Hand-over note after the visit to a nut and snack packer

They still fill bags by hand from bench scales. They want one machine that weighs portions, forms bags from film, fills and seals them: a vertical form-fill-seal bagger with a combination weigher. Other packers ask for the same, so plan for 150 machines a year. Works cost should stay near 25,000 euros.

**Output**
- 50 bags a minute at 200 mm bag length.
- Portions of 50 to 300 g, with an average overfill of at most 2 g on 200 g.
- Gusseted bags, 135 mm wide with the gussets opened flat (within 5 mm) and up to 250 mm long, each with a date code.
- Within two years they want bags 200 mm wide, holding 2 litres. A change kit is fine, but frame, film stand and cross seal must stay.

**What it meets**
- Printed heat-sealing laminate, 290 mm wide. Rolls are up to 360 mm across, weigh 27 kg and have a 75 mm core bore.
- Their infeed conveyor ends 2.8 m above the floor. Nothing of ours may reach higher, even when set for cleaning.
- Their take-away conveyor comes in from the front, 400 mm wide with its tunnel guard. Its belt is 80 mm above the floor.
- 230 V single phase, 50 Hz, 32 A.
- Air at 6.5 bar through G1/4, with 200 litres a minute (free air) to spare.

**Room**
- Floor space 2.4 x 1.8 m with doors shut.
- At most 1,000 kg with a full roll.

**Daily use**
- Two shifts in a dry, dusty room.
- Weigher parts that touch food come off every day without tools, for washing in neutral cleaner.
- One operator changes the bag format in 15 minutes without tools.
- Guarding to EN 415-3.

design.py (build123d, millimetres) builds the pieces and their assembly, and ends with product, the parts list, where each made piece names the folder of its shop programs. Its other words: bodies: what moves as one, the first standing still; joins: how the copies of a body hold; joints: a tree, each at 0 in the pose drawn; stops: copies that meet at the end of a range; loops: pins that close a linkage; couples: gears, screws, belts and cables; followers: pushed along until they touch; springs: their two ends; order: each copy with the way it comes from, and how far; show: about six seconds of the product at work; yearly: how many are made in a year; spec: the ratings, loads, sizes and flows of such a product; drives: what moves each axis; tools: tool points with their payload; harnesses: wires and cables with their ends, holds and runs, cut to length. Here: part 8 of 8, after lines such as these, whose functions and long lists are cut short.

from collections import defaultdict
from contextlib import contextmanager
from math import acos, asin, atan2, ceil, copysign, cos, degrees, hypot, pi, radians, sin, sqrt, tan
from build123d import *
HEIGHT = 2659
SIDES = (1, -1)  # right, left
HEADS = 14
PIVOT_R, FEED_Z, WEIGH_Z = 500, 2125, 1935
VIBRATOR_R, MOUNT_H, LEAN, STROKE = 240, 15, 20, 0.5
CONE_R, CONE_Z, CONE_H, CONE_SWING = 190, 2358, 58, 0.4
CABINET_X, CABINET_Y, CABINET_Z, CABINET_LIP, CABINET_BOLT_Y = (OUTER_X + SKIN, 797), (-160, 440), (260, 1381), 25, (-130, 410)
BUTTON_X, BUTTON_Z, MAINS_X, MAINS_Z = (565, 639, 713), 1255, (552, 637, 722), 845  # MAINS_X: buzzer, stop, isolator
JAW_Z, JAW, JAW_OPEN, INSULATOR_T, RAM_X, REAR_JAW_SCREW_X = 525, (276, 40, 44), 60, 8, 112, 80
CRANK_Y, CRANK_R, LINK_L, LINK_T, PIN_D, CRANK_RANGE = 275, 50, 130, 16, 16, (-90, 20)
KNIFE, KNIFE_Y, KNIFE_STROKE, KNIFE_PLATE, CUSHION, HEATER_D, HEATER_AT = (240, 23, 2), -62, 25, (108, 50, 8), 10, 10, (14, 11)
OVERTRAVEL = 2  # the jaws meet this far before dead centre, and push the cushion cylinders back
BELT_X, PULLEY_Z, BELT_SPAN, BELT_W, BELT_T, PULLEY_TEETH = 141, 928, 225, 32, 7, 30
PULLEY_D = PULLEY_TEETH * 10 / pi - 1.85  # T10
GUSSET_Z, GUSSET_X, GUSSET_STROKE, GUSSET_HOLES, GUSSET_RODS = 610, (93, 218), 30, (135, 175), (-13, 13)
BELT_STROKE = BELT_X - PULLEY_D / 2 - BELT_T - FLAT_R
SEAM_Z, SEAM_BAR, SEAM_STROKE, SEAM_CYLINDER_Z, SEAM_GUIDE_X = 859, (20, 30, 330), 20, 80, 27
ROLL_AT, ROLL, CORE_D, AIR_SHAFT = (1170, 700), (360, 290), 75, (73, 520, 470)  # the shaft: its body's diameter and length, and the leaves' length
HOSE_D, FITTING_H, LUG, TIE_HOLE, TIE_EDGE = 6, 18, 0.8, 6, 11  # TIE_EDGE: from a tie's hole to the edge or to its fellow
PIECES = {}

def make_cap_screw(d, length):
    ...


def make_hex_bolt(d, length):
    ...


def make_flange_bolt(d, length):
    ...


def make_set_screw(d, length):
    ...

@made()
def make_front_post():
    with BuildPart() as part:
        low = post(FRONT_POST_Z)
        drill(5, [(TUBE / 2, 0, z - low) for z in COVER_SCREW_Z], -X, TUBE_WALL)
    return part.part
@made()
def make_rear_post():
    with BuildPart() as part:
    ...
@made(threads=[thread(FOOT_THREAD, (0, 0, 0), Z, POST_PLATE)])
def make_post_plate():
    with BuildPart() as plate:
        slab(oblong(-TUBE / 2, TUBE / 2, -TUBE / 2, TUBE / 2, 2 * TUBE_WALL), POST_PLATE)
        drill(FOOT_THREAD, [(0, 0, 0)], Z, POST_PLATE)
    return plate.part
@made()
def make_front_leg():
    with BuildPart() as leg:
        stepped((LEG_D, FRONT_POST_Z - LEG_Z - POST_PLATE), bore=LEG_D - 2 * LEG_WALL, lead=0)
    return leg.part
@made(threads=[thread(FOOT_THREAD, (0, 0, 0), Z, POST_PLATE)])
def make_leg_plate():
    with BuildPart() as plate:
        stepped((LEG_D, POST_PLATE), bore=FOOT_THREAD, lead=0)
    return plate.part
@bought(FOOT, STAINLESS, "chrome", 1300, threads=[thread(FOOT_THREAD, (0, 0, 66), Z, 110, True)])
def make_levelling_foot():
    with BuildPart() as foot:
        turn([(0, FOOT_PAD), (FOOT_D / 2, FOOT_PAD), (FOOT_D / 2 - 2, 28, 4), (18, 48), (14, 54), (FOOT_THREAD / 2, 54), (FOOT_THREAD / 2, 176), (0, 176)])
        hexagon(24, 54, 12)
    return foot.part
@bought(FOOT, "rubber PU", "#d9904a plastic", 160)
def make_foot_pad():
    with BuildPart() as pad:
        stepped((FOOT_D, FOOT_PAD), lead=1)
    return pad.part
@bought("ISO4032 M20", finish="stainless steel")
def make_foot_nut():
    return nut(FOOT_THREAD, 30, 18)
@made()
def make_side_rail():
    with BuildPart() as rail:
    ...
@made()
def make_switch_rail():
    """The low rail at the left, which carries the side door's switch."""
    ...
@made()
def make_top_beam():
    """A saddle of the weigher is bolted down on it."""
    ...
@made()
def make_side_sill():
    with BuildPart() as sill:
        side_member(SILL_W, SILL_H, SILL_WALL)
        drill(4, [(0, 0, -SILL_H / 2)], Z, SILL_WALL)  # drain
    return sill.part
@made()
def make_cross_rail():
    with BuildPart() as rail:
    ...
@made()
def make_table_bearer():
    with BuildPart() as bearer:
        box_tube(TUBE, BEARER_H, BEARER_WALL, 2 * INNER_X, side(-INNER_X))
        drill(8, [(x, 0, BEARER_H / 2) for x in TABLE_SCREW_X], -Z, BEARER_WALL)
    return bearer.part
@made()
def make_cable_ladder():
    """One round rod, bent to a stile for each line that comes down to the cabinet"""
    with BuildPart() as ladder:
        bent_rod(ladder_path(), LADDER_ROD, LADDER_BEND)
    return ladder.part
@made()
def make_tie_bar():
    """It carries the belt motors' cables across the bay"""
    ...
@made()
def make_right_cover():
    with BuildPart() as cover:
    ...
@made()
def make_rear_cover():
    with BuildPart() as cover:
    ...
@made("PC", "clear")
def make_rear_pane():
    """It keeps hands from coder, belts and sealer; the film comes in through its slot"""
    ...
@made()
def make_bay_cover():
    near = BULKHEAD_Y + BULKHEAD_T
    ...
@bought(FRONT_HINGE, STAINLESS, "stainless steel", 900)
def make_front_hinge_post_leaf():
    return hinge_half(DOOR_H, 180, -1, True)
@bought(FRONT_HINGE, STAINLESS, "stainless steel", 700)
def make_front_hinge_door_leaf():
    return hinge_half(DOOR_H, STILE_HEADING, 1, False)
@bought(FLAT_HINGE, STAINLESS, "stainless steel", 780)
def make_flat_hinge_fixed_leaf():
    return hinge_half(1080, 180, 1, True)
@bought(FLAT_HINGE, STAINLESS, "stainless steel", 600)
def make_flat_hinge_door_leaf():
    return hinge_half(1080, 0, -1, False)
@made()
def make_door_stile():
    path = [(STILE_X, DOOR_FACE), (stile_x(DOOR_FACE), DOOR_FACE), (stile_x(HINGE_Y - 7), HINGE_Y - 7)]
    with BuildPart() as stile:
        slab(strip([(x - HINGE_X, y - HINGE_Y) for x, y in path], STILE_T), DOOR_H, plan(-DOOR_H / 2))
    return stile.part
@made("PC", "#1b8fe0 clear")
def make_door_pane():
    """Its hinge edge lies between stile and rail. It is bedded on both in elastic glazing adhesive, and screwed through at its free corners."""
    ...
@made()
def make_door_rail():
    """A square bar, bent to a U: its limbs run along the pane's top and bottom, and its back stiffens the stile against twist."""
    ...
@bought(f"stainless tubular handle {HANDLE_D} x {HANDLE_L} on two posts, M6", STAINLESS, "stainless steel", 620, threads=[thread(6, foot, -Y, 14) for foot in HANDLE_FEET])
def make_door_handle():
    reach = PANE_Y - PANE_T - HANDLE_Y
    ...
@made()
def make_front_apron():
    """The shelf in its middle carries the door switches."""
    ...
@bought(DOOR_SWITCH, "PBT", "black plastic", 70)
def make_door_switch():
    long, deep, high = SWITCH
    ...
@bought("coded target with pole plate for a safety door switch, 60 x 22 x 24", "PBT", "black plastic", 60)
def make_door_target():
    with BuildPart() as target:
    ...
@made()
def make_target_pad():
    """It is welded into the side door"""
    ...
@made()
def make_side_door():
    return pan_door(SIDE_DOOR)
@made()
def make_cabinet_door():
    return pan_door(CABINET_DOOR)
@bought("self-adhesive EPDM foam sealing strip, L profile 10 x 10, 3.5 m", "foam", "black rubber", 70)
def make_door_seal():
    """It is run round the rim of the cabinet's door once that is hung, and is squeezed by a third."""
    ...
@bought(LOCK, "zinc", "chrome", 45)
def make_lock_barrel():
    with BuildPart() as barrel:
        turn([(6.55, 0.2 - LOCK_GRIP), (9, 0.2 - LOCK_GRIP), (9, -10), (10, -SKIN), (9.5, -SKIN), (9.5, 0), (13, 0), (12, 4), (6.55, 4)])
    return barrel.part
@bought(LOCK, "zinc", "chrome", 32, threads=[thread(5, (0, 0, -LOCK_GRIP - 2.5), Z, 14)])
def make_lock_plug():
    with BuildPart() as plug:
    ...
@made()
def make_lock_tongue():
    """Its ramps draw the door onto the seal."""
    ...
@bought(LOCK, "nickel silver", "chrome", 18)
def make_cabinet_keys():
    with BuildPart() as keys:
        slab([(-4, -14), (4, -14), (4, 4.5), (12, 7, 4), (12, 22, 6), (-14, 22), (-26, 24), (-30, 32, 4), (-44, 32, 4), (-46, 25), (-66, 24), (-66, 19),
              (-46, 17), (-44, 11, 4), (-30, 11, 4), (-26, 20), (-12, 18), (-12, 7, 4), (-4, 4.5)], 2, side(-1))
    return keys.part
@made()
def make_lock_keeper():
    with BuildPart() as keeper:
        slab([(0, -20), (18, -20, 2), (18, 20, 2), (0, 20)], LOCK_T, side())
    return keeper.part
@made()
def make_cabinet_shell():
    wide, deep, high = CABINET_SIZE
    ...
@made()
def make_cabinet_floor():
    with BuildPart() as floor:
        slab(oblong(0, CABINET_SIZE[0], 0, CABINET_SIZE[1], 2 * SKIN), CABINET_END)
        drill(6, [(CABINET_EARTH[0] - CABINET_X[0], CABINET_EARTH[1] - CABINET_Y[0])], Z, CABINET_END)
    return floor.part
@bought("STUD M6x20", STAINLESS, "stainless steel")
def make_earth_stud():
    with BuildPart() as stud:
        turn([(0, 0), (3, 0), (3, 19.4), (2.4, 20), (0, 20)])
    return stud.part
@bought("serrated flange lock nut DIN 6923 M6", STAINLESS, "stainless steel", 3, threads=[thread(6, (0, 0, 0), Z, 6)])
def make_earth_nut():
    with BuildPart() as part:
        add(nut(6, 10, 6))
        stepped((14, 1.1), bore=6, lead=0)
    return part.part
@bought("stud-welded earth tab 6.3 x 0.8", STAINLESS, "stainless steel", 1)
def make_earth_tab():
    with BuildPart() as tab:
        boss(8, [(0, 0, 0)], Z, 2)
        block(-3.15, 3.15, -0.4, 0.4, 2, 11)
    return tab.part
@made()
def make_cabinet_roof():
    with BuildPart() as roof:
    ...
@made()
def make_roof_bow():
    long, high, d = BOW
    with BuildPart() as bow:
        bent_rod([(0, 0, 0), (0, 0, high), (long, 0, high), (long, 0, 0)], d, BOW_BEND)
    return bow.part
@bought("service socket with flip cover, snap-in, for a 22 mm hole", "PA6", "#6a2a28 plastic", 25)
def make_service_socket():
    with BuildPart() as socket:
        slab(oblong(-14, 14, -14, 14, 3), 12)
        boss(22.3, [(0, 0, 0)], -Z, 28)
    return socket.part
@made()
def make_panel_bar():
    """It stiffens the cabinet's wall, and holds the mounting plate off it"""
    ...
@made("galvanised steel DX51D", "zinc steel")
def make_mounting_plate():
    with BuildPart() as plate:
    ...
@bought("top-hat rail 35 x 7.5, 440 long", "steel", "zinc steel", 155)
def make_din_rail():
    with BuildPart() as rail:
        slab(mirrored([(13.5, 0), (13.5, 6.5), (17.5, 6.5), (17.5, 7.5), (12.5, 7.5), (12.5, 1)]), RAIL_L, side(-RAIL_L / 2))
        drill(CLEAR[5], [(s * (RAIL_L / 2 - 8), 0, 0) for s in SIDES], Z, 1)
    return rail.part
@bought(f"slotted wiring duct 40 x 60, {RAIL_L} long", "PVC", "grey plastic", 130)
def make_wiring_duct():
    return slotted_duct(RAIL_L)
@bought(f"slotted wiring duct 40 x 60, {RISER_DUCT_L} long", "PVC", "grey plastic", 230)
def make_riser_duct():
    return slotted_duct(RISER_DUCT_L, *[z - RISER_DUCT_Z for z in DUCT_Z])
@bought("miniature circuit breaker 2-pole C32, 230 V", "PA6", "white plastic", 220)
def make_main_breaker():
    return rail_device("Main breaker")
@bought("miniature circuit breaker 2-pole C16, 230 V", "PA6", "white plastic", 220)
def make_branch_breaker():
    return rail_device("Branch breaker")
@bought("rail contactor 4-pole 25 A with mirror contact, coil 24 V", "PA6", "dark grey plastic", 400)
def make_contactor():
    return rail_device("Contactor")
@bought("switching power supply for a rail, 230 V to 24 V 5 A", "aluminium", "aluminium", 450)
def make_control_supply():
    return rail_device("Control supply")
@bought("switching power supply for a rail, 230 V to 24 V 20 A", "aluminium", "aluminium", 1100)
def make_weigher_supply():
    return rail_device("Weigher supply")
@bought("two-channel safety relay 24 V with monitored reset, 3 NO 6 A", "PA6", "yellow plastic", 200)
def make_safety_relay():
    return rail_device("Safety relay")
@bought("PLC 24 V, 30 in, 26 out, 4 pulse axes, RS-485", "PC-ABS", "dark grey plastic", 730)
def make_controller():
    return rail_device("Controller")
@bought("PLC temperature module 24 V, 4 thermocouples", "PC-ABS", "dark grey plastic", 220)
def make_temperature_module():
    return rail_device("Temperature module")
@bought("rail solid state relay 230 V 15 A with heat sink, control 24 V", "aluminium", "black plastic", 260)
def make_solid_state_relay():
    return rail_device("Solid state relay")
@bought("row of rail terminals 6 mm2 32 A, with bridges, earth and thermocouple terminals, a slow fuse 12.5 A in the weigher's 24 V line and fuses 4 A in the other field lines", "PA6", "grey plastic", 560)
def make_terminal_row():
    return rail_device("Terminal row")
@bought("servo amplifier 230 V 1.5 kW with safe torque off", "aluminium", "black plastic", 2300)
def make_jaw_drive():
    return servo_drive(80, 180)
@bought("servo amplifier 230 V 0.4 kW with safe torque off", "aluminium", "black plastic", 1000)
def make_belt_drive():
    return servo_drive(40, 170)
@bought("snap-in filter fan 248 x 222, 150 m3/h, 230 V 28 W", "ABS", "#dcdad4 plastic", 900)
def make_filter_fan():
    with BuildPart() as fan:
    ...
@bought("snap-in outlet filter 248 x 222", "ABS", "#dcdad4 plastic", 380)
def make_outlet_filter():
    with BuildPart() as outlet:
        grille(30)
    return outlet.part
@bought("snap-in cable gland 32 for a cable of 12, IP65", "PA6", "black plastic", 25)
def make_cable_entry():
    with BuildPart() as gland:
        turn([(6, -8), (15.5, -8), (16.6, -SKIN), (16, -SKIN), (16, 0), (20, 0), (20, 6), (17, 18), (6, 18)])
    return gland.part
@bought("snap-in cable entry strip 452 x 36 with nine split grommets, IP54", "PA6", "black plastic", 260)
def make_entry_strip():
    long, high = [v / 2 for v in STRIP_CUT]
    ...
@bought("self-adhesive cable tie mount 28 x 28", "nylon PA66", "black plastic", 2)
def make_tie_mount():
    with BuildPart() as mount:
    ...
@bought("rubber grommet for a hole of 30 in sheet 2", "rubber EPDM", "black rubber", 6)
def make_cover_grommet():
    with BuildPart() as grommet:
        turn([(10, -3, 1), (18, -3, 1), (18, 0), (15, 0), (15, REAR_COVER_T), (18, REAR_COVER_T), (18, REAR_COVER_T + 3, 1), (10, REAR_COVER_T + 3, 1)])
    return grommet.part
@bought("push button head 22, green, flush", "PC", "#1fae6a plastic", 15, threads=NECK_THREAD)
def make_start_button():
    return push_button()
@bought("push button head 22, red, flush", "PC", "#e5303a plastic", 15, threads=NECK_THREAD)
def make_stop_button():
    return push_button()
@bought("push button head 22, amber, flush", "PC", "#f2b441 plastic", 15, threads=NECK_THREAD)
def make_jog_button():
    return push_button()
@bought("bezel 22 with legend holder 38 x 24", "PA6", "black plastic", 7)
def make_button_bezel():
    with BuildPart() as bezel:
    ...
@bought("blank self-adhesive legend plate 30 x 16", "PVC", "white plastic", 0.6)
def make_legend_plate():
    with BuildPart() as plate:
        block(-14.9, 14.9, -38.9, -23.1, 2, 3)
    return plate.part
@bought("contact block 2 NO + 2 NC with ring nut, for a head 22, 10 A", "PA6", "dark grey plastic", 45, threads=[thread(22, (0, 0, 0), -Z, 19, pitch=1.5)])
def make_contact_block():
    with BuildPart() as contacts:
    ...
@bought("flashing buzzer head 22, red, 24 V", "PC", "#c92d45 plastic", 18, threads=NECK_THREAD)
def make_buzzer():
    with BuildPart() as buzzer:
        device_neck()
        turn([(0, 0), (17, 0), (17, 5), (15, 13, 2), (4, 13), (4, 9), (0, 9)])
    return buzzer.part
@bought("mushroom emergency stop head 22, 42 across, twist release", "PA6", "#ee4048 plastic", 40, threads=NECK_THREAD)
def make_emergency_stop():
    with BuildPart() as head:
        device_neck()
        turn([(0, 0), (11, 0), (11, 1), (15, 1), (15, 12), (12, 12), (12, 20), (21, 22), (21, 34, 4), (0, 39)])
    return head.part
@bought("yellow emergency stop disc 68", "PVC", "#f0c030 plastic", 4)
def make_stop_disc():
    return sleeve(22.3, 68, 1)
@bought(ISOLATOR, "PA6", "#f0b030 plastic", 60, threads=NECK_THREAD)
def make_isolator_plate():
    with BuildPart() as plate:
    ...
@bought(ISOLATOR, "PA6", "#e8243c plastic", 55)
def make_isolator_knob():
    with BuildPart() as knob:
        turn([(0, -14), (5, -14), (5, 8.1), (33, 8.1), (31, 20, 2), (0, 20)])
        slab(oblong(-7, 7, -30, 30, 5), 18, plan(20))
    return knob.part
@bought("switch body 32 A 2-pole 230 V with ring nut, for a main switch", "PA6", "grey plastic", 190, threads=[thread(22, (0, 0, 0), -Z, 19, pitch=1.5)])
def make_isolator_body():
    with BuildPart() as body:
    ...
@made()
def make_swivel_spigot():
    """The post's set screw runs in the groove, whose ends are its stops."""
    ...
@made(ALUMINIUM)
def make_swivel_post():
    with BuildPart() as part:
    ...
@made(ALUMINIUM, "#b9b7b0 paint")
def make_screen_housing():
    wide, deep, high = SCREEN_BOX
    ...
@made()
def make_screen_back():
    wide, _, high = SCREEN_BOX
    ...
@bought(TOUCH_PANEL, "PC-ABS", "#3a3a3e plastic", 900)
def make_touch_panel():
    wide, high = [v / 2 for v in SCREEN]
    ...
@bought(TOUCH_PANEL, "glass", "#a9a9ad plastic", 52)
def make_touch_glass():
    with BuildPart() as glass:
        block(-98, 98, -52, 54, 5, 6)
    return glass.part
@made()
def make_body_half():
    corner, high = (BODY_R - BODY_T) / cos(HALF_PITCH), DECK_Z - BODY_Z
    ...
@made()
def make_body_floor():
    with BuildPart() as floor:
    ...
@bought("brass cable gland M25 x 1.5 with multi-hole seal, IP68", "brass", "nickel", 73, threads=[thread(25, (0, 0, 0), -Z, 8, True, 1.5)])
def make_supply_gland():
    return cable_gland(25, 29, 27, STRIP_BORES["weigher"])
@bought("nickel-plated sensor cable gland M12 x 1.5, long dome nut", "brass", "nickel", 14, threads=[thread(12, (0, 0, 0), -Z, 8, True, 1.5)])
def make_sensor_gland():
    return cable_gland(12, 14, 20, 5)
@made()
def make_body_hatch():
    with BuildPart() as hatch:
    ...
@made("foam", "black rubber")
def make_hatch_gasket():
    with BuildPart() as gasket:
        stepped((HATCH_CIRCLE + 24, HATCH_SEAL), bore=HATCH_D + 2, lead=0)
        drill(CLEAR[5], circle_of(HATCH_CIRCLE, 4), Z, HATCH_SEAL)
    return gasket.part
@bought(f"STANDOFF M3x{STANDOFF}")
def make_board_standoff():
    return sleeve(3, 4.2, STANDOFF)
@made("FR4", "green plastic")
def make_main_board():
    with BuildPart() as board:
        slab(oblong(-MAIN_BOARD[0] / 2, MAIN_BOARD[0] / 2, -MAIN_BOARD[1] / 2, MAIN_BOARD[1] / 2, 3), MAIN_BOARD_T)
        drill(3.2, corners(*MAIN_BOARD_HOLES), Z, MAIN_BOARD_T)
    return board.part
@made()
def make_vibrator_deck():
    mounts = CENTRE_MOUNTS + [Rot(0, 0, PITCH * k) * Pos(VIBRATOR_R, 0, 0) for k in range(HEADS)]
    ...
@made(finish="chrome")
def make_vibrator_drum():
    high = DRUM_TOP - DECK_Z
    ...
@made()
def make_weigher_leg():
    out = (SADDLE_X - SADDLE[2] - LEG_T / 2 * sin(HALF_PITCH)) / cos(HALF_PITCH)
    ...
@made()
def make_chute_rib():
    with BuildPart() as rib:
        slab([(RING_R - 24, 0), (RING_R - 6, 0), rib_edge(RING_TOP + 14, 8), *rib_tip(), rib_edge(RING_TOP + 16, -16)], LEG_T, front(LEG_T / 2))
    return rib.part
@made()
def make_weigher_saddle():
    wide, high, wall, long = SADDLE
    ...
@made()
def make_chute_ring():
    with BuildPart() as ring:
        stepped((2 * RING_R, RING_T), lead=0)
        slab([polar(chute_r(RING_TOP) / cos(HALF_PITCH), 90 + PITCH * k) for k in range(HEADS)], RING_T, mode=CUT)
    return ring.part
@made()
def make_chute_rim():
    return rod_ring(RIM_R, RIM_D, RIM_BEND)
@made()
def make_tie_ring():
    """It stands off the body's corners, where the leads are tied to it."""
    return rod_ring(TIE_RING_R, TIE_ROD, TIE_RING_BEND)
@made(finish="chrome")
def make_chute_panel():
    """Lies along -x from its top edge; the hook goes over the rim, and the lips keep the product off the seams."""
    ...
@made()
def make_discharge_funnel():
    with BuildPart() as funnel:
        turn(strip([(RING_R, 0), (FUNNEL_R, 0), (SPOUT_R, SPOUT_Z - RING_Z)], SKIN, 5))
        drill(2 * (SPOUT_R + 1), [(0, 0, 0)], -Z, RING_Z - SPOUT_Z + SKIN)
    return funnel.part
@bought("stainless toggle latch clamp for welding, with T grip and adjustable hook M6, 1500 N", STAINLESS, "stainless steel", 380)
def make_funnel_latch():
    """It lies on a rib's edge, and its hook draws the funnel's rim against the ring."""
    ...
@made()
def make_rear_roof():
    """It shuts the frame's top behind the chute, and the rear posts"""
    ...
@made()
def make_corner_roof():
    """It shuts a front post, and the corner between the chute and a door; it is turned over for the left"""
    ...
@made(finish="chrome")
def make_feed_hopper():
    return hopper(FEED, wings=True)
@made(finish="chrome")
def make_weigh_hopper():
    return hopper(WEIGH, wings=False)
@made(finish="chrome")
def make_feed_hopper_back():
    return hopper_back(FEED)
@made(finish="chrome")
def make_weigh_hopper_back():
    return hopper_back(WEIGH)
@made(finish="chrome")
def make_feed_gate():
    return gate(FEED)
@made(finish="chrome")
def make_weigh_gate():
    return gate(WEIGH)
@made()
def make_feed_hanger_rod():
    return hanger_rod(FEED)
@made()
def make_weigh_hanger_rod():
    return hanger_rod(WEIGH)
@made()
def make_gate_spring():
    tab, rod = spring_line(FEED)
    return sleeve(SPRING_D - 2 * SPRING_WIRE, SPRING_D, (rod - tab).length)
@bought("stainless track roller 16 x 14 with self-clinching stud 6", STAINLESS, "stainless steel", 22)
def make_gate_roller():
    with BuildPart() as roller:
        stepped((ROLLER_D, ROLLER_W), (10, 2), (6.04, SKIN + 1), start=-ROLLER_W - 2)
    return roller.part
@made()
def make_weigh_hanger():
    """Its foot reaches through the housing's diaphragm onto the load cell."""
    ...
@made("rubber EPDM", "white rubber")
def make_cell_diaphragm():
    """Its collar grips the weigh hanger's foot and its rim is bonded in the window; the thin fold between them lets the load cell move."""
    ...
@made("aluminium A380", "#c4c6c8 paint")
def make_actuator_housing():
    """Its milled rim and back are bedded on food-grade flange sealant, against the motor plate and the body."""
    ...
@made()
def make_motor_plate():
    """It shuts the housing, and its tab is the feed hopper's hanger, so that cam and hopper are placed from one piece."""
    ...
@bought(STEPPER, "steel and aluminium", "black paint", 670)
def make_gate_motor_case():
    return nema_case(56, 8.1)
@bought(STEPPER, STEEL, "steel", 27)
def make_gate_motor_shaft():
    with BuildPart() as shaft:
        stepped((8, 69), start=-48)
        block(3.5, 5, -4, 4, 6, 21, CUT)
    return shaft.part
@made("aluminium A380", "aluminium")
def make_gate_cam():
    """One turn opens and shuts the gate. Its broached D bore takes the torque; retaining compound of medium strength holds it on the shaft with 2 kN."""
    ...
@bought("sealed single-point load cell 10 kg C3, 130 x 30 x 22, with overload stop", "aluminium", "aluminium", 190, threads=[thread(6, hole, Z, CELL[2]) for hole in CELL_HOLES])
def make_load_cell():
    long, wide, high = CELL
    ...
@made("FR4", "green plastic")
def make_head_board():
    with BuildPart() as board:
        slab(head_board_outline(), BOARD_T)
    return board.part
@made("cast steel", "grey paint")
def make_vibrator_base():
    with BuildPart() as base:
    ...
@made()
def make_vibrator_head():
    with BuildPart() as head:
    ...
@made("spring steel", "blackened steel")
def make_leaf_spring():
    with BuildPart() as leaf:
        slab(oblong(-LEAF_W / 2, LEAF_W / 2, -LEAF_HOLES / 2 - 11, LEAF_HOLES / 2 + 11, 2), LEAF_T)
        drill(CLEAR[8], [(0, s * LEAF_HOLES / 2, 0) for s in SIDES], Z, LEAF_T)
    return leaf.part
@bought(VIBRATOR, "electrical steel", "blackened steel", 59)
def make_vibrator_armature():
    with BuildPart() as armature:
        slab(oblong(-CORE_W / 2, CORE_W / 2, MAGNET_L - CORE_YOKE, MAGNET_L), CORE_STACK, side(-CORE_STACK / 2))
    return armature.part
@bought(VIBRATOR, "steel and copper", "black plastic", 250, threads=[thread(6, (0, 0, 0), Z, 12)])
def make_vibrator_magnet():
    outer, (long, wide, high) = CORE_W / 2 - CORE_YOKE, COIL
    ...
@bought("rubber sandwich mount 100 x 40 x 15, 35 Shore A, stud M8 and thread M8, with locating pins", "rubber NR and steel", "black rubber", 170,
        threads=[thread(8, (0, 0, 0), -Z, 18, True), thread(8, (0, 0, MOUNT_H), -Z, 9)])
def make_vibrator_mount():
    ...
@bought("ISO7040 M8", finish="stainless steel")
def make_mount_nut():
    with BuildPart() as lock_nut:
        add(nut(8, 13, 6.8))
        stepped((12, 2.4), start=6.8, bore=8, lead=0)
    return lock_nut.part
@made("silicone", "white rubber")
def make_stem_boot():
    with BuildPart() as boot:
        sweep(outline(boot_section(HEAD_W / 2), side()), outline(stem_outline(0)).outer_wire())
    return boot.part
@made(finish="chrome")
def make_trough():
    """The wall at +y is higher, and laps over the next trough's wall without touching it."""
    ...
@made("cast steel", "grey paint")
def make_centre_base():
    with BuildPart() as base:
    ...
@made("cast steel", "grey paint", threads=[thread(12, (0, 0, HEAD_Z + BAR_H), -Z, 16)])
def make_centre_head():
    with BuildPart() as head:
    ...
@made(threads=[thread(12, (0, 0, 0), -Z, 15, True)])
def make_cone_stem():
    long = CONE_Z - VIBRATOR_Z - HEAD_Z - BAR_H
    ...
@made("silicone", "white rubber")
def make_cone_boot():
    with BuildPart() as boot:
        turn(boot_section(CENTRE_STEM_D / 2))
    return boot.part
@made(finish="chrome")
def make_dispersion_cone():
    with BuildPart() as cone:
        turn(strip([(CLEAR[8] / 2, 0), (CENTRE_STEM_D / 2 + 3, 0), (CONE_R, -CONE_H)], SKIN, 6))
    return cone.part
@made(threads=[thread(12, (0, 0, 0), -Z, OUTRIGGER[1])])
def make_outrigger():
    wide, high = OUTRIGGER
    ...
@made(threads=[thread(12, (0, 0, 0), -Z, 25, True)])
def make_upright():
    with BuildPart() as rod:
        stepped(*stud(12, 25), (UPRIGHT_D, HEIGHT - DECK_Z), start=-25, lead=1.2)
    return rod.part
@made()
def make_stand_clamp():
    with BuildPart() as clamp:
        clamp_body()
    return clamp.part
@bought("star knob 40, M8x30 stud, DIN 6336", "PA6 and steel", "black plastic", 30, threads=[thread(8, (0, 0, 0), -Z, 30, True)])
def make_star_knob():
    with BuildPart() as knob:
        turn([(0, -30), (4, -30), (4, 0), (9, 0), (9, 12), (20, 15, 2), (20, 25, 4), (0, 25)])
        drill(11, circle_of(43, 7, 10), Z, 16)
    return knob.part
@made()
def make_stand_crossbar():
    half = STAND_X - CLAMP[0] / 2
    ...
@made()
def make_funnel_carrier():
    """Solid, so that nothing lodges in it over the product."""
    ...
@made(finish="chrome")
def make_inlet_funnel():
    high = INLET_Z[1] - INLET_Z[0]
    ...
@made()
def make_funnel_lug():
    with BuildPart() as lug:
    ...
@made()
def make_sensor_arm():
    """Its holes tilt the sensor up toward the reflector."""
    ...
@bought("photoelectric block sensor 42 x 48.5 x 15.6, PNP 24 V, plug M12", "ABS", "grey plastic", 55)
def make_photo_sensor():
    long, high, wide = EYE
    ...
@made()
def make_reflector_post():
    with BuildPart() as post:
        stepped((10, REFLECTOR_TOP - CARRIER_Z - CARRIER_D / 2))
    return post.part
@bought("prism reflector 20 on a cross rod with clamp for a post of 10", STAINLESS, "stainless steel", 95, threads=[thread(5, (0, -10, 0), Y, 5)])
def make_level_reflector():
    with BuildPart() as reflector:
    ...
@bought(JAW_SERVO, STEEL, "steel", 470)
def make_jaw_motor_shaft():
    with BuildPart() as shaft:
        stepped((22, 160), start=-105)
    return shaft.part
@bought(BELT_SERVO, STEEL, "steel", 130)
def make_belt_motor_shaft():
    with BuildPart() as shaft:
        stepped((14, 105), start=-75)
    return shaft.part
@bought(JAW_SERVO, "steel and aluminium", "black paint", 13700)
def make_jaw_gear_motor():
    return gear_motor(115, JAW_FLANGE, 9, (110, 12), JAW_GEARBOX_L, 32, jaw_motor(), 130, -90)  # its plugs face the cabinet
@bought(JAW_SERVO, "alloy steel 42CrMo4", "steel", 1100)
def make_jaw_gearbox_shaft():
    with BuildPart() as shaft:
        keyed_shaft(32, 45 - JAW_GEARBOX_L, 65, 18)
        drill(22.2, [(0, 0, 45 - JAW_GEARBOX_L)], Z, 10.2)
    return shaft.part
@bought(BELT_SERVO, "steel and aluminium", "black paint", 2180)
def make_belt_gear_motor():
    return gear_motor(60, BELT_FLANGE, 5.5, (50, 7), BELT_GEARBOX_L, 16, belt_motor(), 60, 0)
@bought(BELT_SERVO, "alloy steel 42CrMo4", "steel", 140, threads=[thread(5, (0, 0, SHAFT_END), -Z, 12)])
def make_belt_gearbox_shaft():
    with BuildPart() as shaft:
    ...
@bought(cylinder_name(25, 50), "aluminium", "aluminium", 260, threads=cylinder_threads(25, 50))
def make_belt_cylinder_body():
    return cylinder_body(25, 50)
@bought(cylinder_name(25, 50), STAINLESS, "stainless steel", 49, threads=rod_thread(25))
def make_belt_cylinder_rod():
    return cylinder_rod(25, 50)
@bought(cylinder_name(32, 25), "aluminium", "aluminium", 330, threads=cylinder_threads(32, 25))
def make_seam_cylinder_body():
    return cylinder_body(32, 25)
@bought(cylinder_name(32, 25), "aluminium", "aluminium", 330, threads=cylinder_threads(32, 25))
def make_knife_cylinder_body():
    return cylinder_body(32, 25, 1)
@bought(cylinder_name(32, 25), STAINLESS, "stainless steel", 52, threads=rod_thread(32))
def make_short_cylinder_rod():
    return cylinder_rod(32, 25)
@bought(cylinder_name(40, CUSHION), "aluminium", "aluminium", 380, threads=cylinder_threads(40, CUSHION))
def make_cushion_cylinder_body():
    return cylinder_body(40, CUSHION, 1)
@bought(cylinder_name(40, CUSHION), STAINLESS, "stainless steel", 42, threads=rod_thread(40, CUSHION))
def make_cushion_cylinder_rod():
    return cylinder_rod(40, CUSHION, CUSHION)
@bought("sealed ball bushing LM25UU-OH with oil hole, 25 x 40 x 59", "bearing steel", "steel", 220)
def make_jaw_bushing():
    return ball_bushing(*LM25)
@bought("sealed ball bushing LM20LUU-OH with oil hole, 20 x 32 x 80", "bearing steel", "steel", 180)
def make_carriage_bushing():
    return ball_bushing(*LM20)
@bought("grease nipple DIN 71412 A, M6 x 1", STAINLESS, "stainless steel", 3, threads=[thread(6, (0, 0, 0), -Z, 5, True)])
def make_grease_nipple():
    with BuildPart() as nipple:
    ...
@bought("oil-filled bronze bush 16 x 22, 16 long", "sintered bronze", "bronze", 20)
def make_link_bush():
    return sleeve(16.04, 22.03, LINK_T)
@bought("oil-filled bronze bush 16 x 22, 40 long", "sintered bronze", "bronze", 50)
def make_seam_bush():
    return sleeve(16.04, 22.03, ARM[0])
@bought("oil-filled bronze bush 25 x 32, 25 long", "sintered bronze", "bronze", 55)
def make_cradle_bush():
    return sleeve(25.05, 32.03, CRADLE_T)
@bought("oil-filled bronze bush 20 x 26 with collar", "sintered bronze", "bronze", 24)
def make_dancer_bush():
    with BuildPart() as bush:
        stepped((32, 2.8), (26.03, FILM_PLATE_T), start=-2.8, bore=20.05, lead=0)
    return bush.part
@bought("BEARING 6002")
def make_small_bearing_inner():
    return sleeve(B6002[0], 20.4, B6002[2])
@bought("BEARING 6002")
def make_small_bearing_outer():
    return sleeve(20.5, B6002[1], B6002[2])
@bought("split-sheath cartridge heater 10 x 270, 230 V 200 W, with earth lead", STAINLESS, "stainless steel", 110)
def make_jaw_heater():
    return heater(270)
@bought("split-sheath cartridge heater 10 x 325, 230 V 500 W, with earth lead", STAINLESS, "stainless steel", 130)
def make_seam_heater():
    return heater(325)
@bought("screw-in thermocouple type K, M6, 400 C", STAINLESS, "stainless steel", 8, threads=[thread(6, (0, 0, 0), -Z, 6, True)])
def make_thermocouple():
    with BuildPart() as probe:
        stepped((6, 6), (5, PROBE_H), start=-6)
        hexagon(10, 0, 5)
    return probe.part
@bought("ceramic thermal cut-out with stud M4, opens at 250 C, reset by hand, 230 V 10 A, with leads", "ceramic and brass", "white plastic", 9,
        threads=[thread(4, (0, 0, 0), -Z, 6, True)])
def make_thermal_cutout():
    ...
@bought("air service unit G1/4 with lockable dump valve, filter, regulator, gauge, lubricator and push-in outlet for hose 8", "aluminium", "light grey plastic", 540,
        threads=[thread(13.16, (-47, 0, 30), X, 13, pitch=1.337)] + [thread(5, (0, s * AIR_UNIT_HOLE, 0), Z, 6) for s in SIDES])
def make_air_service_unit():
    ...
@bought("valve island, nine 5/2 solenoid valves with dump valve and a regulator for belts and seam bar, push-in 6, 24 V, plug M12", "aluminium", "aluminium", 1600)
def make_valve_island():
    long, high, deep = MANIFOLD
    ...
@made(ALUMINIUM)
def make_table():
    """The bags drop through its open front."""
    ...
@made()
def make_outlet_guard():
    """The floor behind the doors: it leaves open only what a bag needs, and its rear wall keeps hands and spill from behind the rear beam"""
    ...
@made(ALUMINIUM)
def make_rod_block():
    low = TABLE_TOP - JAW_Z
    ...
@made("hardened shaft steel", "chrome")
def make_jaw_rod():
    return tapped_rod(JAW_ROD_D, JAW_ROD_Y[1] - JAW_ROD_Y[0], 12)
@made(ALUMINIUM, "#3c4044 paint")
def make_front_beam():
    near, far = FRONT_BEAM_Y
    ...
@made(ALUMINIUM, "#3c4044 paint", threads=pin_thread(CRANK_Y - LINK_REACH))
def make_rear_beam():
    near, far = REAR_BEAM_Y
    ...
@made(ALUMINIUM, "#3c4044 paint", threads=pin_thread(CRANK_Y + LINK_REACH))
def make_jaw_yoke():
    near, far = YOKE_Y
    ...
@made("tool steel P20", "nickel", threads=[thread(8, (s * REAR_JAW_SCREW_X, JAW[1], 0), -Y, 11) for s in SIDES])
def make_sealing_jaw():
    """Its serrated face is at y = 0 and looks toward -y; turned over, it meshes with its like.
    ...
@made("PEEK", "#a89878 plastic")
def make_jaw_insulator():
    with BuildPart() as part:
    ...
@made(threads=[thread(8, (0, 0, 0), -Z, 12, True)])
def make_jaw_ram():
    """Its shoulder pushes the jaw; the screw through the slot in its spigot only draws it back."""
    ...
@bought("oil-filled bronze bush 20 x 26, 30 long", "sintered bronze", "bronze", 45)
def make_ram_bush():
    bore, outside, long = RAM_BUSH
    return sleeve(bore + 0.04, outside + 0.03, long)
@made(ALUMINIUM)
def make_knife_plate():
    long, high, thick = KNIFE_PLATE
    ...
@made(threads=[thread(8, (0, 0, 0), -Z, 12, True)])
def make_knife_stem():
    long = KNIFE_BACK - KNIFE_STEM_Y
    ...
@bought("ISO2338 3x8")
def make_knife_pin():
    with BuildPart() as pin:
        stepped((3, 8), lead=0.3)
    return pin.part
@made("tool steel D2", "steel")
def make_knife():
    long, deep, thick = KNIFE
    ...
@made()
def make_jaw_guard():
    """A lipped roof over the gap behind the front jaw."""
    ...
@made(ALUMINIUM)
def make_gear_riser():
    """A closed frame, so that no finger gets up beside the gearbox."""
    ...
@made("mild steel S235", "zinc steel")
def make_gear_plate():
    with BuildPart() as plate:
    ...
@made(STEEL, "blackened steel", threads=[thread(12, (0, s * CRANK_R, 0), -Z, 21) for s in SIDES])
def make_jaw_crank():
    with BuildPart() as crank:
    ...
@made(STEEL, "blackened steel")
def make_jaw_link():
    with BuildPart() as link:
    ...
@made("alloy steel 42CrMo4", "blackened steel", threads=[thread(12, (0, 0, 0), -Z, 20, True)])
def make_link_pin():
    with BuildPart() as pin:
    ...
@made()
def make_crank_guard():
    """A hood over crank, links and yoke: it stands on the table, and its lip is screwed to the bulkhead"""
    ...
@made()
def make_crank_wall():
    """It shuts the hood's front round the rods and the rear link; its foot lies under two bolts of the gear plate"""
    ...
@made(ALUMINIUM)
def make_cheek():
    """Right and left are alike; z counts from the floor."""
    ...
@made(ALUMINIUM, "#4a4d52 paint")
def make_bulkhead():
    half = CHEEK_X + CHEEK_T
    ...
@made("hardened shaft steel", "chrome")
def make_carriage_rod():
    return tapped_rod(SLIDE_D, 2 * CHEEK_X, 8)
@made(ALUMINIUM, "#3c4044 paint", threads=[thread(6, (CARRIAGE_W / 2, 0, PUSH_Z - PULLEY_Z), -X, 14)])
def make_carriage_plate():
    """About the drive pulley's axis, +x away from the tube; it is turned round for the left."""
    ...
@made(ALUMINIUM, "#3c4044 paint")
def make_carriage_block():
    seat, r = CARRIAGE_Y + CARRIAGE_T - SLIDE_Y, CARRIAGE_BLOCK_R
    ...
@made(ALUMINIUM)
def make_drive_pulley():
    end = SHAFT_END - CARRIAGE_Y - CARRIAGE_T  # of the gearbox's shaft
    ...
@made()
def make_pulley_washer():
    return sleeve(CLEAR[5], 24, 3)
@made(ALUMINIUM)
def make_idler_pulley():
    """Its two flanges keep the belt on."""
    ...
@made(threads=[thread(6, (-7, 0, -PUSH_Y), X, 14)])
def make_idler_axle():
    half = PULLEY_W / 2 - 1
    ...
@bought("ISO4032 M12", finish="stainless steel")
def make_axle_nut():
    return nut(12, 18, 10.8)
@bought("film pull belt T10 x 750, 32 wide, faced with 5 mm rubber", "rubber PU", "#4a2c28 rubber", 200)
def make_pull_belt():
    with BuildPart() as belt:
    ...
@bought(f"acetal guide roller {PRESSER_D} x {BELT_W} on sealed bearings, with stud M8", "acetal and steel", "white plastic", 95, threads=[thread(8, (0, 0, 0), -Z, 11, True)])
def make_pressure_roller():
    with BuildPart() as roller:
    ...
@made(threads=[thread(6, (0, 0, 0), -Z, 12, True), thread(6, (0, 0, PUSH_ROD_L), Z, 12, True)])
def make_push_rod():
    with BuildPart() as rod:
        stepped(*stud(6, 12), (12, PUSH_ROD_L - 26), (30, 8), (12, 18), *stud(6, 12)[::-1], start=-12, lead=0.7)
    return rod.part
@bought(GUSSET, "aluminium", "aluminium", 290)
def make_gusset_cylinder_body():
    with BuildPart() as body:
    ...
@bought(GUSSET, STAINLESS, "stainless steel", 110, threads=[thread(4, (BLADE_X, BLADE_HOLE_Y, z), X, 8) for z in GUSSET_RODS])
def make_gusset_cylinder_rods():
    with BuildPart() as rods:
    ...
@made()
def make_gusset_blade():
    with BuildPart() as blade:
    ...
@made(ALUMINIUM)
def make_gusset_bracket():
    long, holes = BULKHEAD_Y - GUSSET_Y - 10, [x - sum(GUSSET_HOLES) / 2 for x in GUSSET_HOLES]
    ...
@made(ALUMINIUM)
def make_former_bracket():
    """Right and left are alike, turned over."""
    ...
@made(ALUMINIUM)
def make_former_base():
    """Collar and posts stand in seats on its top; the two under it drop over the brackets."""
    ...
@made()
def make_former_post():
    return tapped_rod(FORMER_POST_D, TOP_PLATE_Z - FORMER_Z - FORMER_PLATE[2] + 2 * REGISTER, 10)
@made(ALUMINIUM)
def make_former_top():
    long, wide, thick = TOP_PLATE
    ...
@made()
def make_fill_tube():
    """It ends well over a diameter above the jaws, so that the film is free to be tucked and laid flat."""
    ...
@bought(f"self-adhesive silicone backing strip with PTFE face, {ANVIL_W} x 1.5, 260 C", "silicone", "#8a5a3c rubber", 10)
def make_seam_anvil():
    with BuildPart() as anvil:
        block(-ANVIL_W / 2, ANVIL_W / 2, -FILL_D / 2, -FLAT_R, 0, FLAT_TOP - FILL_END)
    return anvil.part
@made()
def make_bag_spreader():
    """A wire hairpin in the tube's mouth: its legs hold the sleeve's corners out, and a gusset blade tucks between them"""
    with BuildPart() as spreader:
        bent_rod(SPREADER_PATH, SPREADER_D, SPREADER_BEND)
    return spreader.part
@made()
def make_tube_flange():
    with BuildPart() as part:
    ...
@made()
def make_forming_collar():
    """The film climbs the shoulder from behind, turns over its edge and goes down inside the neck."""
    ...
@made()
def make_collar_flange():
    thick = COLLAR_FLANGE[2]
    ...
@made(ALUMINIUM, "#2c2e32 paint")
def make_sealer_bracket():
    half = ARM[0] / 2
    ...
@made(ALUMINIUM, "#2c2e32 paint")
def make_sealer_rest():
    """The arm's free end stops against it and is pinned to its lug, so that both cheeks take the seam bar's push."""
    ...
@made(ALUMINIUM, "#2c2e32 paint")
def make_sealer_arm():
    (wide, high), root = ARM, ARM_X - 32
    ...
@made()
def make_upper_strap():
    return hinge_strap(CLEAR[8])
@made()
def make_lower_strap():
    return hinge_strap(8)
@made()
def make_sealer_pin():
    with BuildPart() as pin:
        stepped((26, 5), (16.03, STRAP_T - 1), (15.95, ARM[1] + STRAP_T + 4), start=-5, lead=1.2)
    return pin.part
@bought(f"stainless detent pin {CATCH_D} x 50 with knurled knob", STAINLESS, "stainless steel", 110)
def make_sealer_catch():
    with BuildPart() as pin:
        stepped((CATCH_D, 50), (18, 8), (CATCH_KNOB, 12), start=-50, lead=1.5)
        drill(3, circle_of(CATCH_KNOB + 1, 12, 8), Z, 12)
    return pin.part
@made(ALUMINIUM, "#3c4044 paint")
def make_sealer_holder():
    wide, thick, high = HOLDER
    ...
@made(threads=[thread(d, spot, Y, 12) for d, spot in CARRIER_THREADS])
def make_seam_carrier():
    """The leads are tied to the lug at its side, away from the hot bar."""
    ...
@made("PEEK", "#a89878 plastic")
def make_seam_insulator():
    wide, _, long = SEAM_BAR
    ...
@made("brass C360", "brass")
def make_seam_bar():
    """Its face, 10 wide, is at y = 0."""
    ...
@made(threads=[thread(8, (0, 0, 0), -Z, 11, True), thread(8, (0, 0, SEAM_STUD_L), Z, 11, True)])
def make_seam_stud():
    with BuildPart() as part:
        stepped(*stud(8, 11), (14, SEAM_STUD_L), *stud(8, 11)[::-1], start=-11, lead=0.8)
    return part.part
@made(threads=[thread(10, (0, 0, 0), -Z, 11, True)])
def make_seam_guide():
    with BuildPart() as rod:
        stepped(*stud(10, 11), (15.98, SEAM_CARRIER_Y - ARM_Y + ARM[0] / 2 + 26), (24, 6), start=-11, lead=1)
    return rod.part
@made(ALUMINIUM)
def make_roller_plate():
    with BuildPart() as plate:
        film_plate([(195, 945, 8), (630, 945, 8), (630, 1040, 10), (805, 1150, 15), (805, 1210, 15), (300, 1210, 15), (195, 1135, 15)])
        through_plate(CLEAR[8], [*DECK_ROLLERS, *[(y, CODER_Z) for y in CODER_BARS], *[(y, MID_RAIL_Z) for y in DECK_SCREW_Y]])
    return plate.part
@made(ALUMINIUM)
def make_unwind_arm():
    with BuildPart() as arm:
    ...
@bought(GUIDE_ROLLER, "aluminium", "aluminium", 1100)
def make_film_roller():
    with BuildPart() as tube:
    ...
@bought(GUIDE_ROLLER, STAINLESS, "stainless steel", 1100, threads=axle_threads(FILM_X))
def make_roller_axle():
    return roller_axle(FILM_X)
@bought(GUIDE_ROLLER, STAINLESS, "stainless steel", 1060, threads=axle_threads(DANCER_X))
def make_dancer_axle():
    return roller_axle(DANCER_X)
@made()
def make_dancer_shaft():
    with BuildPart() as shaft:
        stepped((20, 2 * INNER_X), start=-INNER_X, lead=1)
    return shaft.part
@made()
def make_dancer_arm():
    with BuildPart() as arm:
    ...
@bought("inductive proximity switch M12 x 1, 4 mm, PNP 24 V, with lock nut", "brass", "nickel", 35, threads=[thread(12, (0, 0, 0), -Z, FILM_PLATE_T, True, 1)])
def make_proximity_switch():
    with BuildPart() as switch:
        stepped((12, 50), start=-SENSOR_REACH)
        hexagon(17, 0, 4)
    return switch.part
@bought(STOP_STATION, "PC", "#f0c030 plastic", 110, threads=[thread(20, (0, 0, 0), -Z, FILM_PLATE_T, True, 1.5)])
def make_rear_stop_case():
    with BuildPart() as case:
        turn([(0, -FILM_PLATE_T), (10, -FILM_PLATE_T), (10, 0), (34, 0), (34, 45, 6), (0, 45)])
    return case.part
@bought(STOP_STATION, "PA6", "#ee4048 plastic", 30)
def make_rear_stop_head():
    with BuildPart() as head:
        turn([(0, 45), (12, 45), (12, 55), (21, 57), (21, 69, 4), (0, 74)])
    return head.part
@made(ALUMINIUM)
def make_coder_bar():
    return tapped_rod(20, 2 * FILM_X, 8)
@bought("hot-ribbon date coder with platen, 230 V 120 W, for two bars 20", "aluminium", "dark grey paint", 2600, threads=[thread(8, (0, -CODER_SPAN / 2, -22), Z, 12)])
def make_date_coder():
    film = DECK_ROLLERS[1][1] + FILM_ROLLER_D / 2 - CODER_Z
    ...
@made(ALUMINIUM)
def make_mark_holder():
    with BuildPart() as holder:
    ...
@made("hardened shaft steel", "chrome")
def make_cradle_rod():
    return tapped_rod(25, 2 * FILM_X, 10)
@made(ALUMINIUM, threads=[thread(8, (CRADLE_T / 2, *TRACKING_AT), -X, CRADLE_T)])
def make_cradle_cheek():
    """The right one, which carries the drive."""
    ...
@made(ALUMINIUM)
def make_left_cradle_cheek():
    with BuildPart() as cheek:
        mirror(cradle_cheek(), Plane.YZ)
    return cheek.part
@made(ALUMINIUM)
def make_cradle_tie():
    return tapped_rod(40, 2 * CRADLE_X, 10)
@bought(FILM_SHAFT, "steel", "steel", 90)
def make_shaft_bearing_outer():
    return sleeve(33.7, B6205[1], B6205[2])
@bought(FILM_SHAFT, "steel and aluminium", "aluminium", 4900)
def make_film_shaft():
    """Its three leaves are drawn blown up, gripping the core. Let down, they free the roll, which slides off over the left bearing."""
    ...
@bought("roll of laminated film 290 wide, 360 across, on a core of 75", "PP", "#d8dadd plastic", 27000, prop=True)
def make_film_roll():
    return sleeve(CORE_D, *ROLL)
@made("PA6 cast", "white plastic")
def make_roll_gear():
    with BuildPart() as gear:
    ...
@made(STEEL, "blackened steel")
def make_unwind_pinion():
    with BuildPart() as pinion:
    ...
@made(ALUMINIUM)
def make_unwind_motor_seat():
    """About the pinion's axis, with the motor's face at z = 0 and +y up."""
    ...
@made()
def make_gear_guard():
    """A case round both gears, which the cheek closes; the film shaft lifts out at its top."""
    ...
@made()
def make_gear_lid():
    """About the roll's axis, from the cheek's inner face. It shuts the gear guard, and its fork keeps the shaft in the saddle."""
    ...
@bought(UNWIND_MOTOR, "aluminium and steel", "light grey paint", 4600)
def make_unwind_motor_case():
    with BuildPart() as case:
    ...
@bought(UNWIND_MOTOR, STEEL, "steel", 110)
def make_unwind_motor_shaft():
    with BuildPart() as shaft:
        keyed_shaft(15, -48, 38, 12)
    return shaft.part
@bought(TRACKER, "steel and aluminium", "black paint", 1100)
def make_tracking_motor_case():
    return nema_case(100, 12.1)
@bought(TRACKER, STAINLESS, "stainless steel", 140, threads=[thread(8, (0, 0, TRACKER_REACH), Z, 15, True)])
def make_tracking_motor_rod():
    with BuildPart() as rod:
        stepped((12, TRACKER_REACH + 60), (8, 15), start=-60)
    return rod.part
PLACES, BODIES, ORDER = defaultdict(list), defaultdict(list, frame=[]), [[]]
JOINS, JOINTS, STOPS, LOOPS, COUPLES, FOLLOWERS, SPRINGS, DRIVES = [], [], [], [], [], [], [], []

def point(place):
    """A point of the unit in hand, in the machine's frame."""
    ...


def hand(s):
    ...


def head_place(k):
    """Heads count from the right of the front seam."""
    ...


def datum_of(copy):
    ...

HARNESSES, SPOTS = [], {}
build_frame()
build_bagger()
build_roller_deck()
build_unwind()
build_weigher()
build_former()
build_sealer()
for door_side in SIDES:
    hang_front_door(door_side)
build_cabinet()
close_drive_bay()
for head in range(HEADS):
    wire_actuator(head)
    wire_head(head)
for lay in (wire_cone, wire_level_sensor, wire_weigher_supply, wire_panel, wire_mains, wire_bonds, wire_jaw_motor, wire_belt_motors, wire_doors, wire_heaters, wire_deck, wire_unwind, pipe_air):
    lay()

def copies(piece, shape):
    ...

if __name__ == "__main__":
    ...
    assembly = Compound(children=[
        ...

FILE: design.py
        *copies("Cap screw M6x45", make_cap_screw(6, 45)),  # Cap screw M6x45
        *copies("Cap screw M8x10", make_cap_screw(8, 10)),  # Cap screw M8x10
        *copies("Cap screw M8x20", make_cap_screw(8, 20)),  # Cap screw M8x20
        *copies("Cap screw M8x25", make_cap_screw(8, 25)),  # Cap screw M8x25
        *copies("Cap screw M8x30", make_cap_screw(8, 30)),  # Cap screw M8x30
        *copies("Cap screw M8x40", make_cap_screw(8, 40)),  # Cap screw M8x40
        *copies("Cap screw M10x30", make_cap_screw(10, 30)),  # Cap screw M10x30
        *copies("Cap screw M10x40", make_cap_screw(10, 40)),  # Cap screw M10x40
        *copies("Hex bolt M6x12", make_hex_bolt(6, 12)),  # Hex bolt M6x12
        *copies("Hex bolt M6x30", make_hex_bolt(6, 30)),  # Hex bolt M6x30
        *copies("Hex bolt M8x12", make_hex_bolt(8, 12)),  # Hex bolt M8x12
        *copies("Hex bolt M8x20", make_hex_bolt(8, 20)),  # Hex bolt M8x20
        *copies("Hex bolt M8x25", make_hex_bolt(8, 25)),  # Hex bolt M8x25
        *copies("Hex bolt M8x60", make_hex_bolt(8, 60)),  # Hex bolt M8x60
        *copies("Hex bolt M8x65", make_hex_bolt(8, 65)),  # Hex bolt M8x65
        *copies("Hex bolt M10x30", make_hex_bolt(10, 30)),  # Hex bolt M10x30
        *copies("Hex bolt M10x75", make_hex_bolt(10, 75)),  # Hex bolt M10x75
        *copies("Hex bolt M12x45", make_hex_bolt(12, 45)),  # Hex bolt M12x45
        *copies("Hex bolt M12x65", make_hex_bolt(12, 65)),  # Hex bolt M12x65
        *copies("Flange bolt M6x12", make_flange_bolt(6, 12)),  # Flange bolt M6x12
        *copies("Flange bolt M6x16", make_flange_bolt(6, 16)),  # Flange bolt M6x16
        *copies("Flange bolt M8x12", make_flange_bolt(8, 12)),  # Flange bolt M8x12
        *copies("Flange bolt M8x16", make_flange_bolt(8, 16)),  # Flange bolt M8x16
        *copies("Set screw M5x6", make_set_screw(5, 6)),  # Set screw M5x6
        *copies("Set screw M4x5", make_set_screw(4, 5)),  # Set screw M4x5
        *copies("Set screw M6x12", make_set_screw(6, 12)),  # Set screw M6x12
        *copies("Set screw M8x12", make_set_screw(8, 12)),  # Set screw M8x12
    ])

CHOSEN = (1, 3, 6, 8, 11, 14)  # the heads whose sum is nearest the target


def both(name, value):
    return {f"{hand(s)} {name}": value for s in SIDES}


def shaken(way):
    return {f"trough {k}": way * STROKE for k in range(1, HEADS + 1)} | {"cone": way * CONE_SWING}


def air_spot(x):
    """A point in the passage of the air service unit."""
    with datum_of("Air service unit-1"):
        return point((x, 0, 30))


BAG_L = 240
PULL, UNWIND = round(360 * BAG_L / (pi * (PULLEY_D + 2 * BELT_T))), round(360 * BAG_L / (pi * ROLL[0]))

product = {
    "name": "Vertical form-fill-seal bagger with 14-head weigher",
    "yearly": 150,
    "pieces": PIECES, "bodies": BODIES, "joins": JOINS, "joints": JOINTS, "stops": STOPS, "loops": LOOPS, "couples": COUPLES,
    "followers": FOLLOWERS, "springs": SPRINGS, "drives": DRIVES, "order": ORDER[0],
    # Mains 230 V 25 A: isolator, breaker C32, then two breakers C16.
    #   Both branches pass two contactors in series. L4: jaw drive 1.5 kW, two belt drives 0.4 kW, unwind motor and brake 90 W.
    #   L5: two jaws 400 W and the seam bar 500 W by their solid state relays and cut-outs, coder 120 W, the weigher's supply, and its main board, which pulses 15 magnets of 25 VA.
    #   Direct: only the fan 28 W and the control supply.
    # Control supply 24 V 5 A: safety relay, controller, screen, buttons, buzzer, sensors.
    #   Three door switches and two emergency stops lie in series, on two channels, before the safety relay. SAFE1 and SAFE2 each hold one contactor
    #   and one torque-off input of each drive; SAFE3 feeds the dump valve, the controller's valve outputs and the tracking actuator.
    #   After a stop the green button resets the relay, through both contactors' mirror contacts; only a second press starts the machine.
    # Weigher supply 24 V 20 A, fused 12.5 A: main board with the level sensor, and on its bus 14 head boards, each with a load cell and two steppers.
    # Air 6.5 bar, 0.2 m3/min: service unit, valve island, nine cylinders.
    "harnesses": HARNESSES,
    "tools": [{"on": "Film shaft-1", "at": [0, *ROLL_AT], "payload_kg": 55},
              {"on": "Weigh gate-1", "at": point((head_place(0) * Pos(PIVOT_R + 35, 0, WEIGH_Z - 85)).position), "payload_kg": 1.5},
              {"on": "Dispersion cone-1", "at": [0, 0, CONE_Z], "payload_kg": 5}],
    "show": [
        {"move": both("door", 95) | both("carriage", round(BELT_STROKE, 2)), "seconds": 1.2},
        {"move": {"right belt": PULL, "left belt": -PULL, "film roll": UNWIND, "dancer": 45, "tracking": 10} | shaken(1), "seconds": 1},
        {"move": {"seam bar": SEAM_STROKE, "dancer": 0, "film roll": 2 * UNWIND} | both("gusset", GUSSET_STROKE) | shaken(-1), "seconds": 0.5},
        {"move": {"jaw crank": CRANK_RANGE[0], "front jaw": -OVERTRAVEL} | {f"weigh cam {k}": 180 for k in CHOSEN} | shaken(1), "seconds": 0.8},
        {"move": {"knife": KNIFE_STROKE} | {f"weigh cam {k}": 360 for k in CHOSEN} | shaken(-1), "seconds": 0.5},
        {"move": {"knife": 0, "seam bar": 0} | both("gusset", 0) | {f"feed cam {k}": 180 for k in CHOSEN} | shaken(1), "seconds": 0.5},
        {"move": {"jaw crank": 0, "front jaw": 0, "tracking": 0} | {f"feed cam {k}": 360 for k in CHOSEN} | shaken(0), "seconds": 0.8},
        {"move": both("door", 0) | both("carriage", 0), "seconds": 1},
    ],

    "spec": {
        "size": [None, None, HEIGHT],
        "grams": 800000,
        "loads": [{"on": "Sealing jaw-2", "newtons": 1600, "way": [0, 1, 0], "at": [0, JAW_OPEN, JAW_Z]}],
        "volts": 230, "watts": 5600,
        "flows": [{"of": "air", "bar": 6.5, "in": air_spot(-44), "out": air_spot(44 + FITTING_H), "bore": 5}],
        "hot": {f"{piece}-{k + 1}": 200 for piece in ("Jaw heater", "Seam heater") for k in range(len(PLACES[piece]))},
        "mates": [["Cabinet shell-1", "22 hole", [BUTTON_X[0], CABINET_Y[0], BUTTON_Z], [0, -1, 0]], ["Motor plate-1", "NEMA 23 mount"],
                  ["Gear plate-1", "planetary square 115 mount"], ["Carriage plate-1", "planetary square 60 mount"],
                  ["Jaw crank-1", "keyed hub 32"], ["Drive pulley-1", "keyed hub 16"], ["Rod block-1", "bush seat LM25"],
                  ["Idler pulley-1", "housing seat 6002"], ["Idler axle-1", "shaft seat 6002"], ["Air service unit-1", "G1/4 port"]],
    },
}
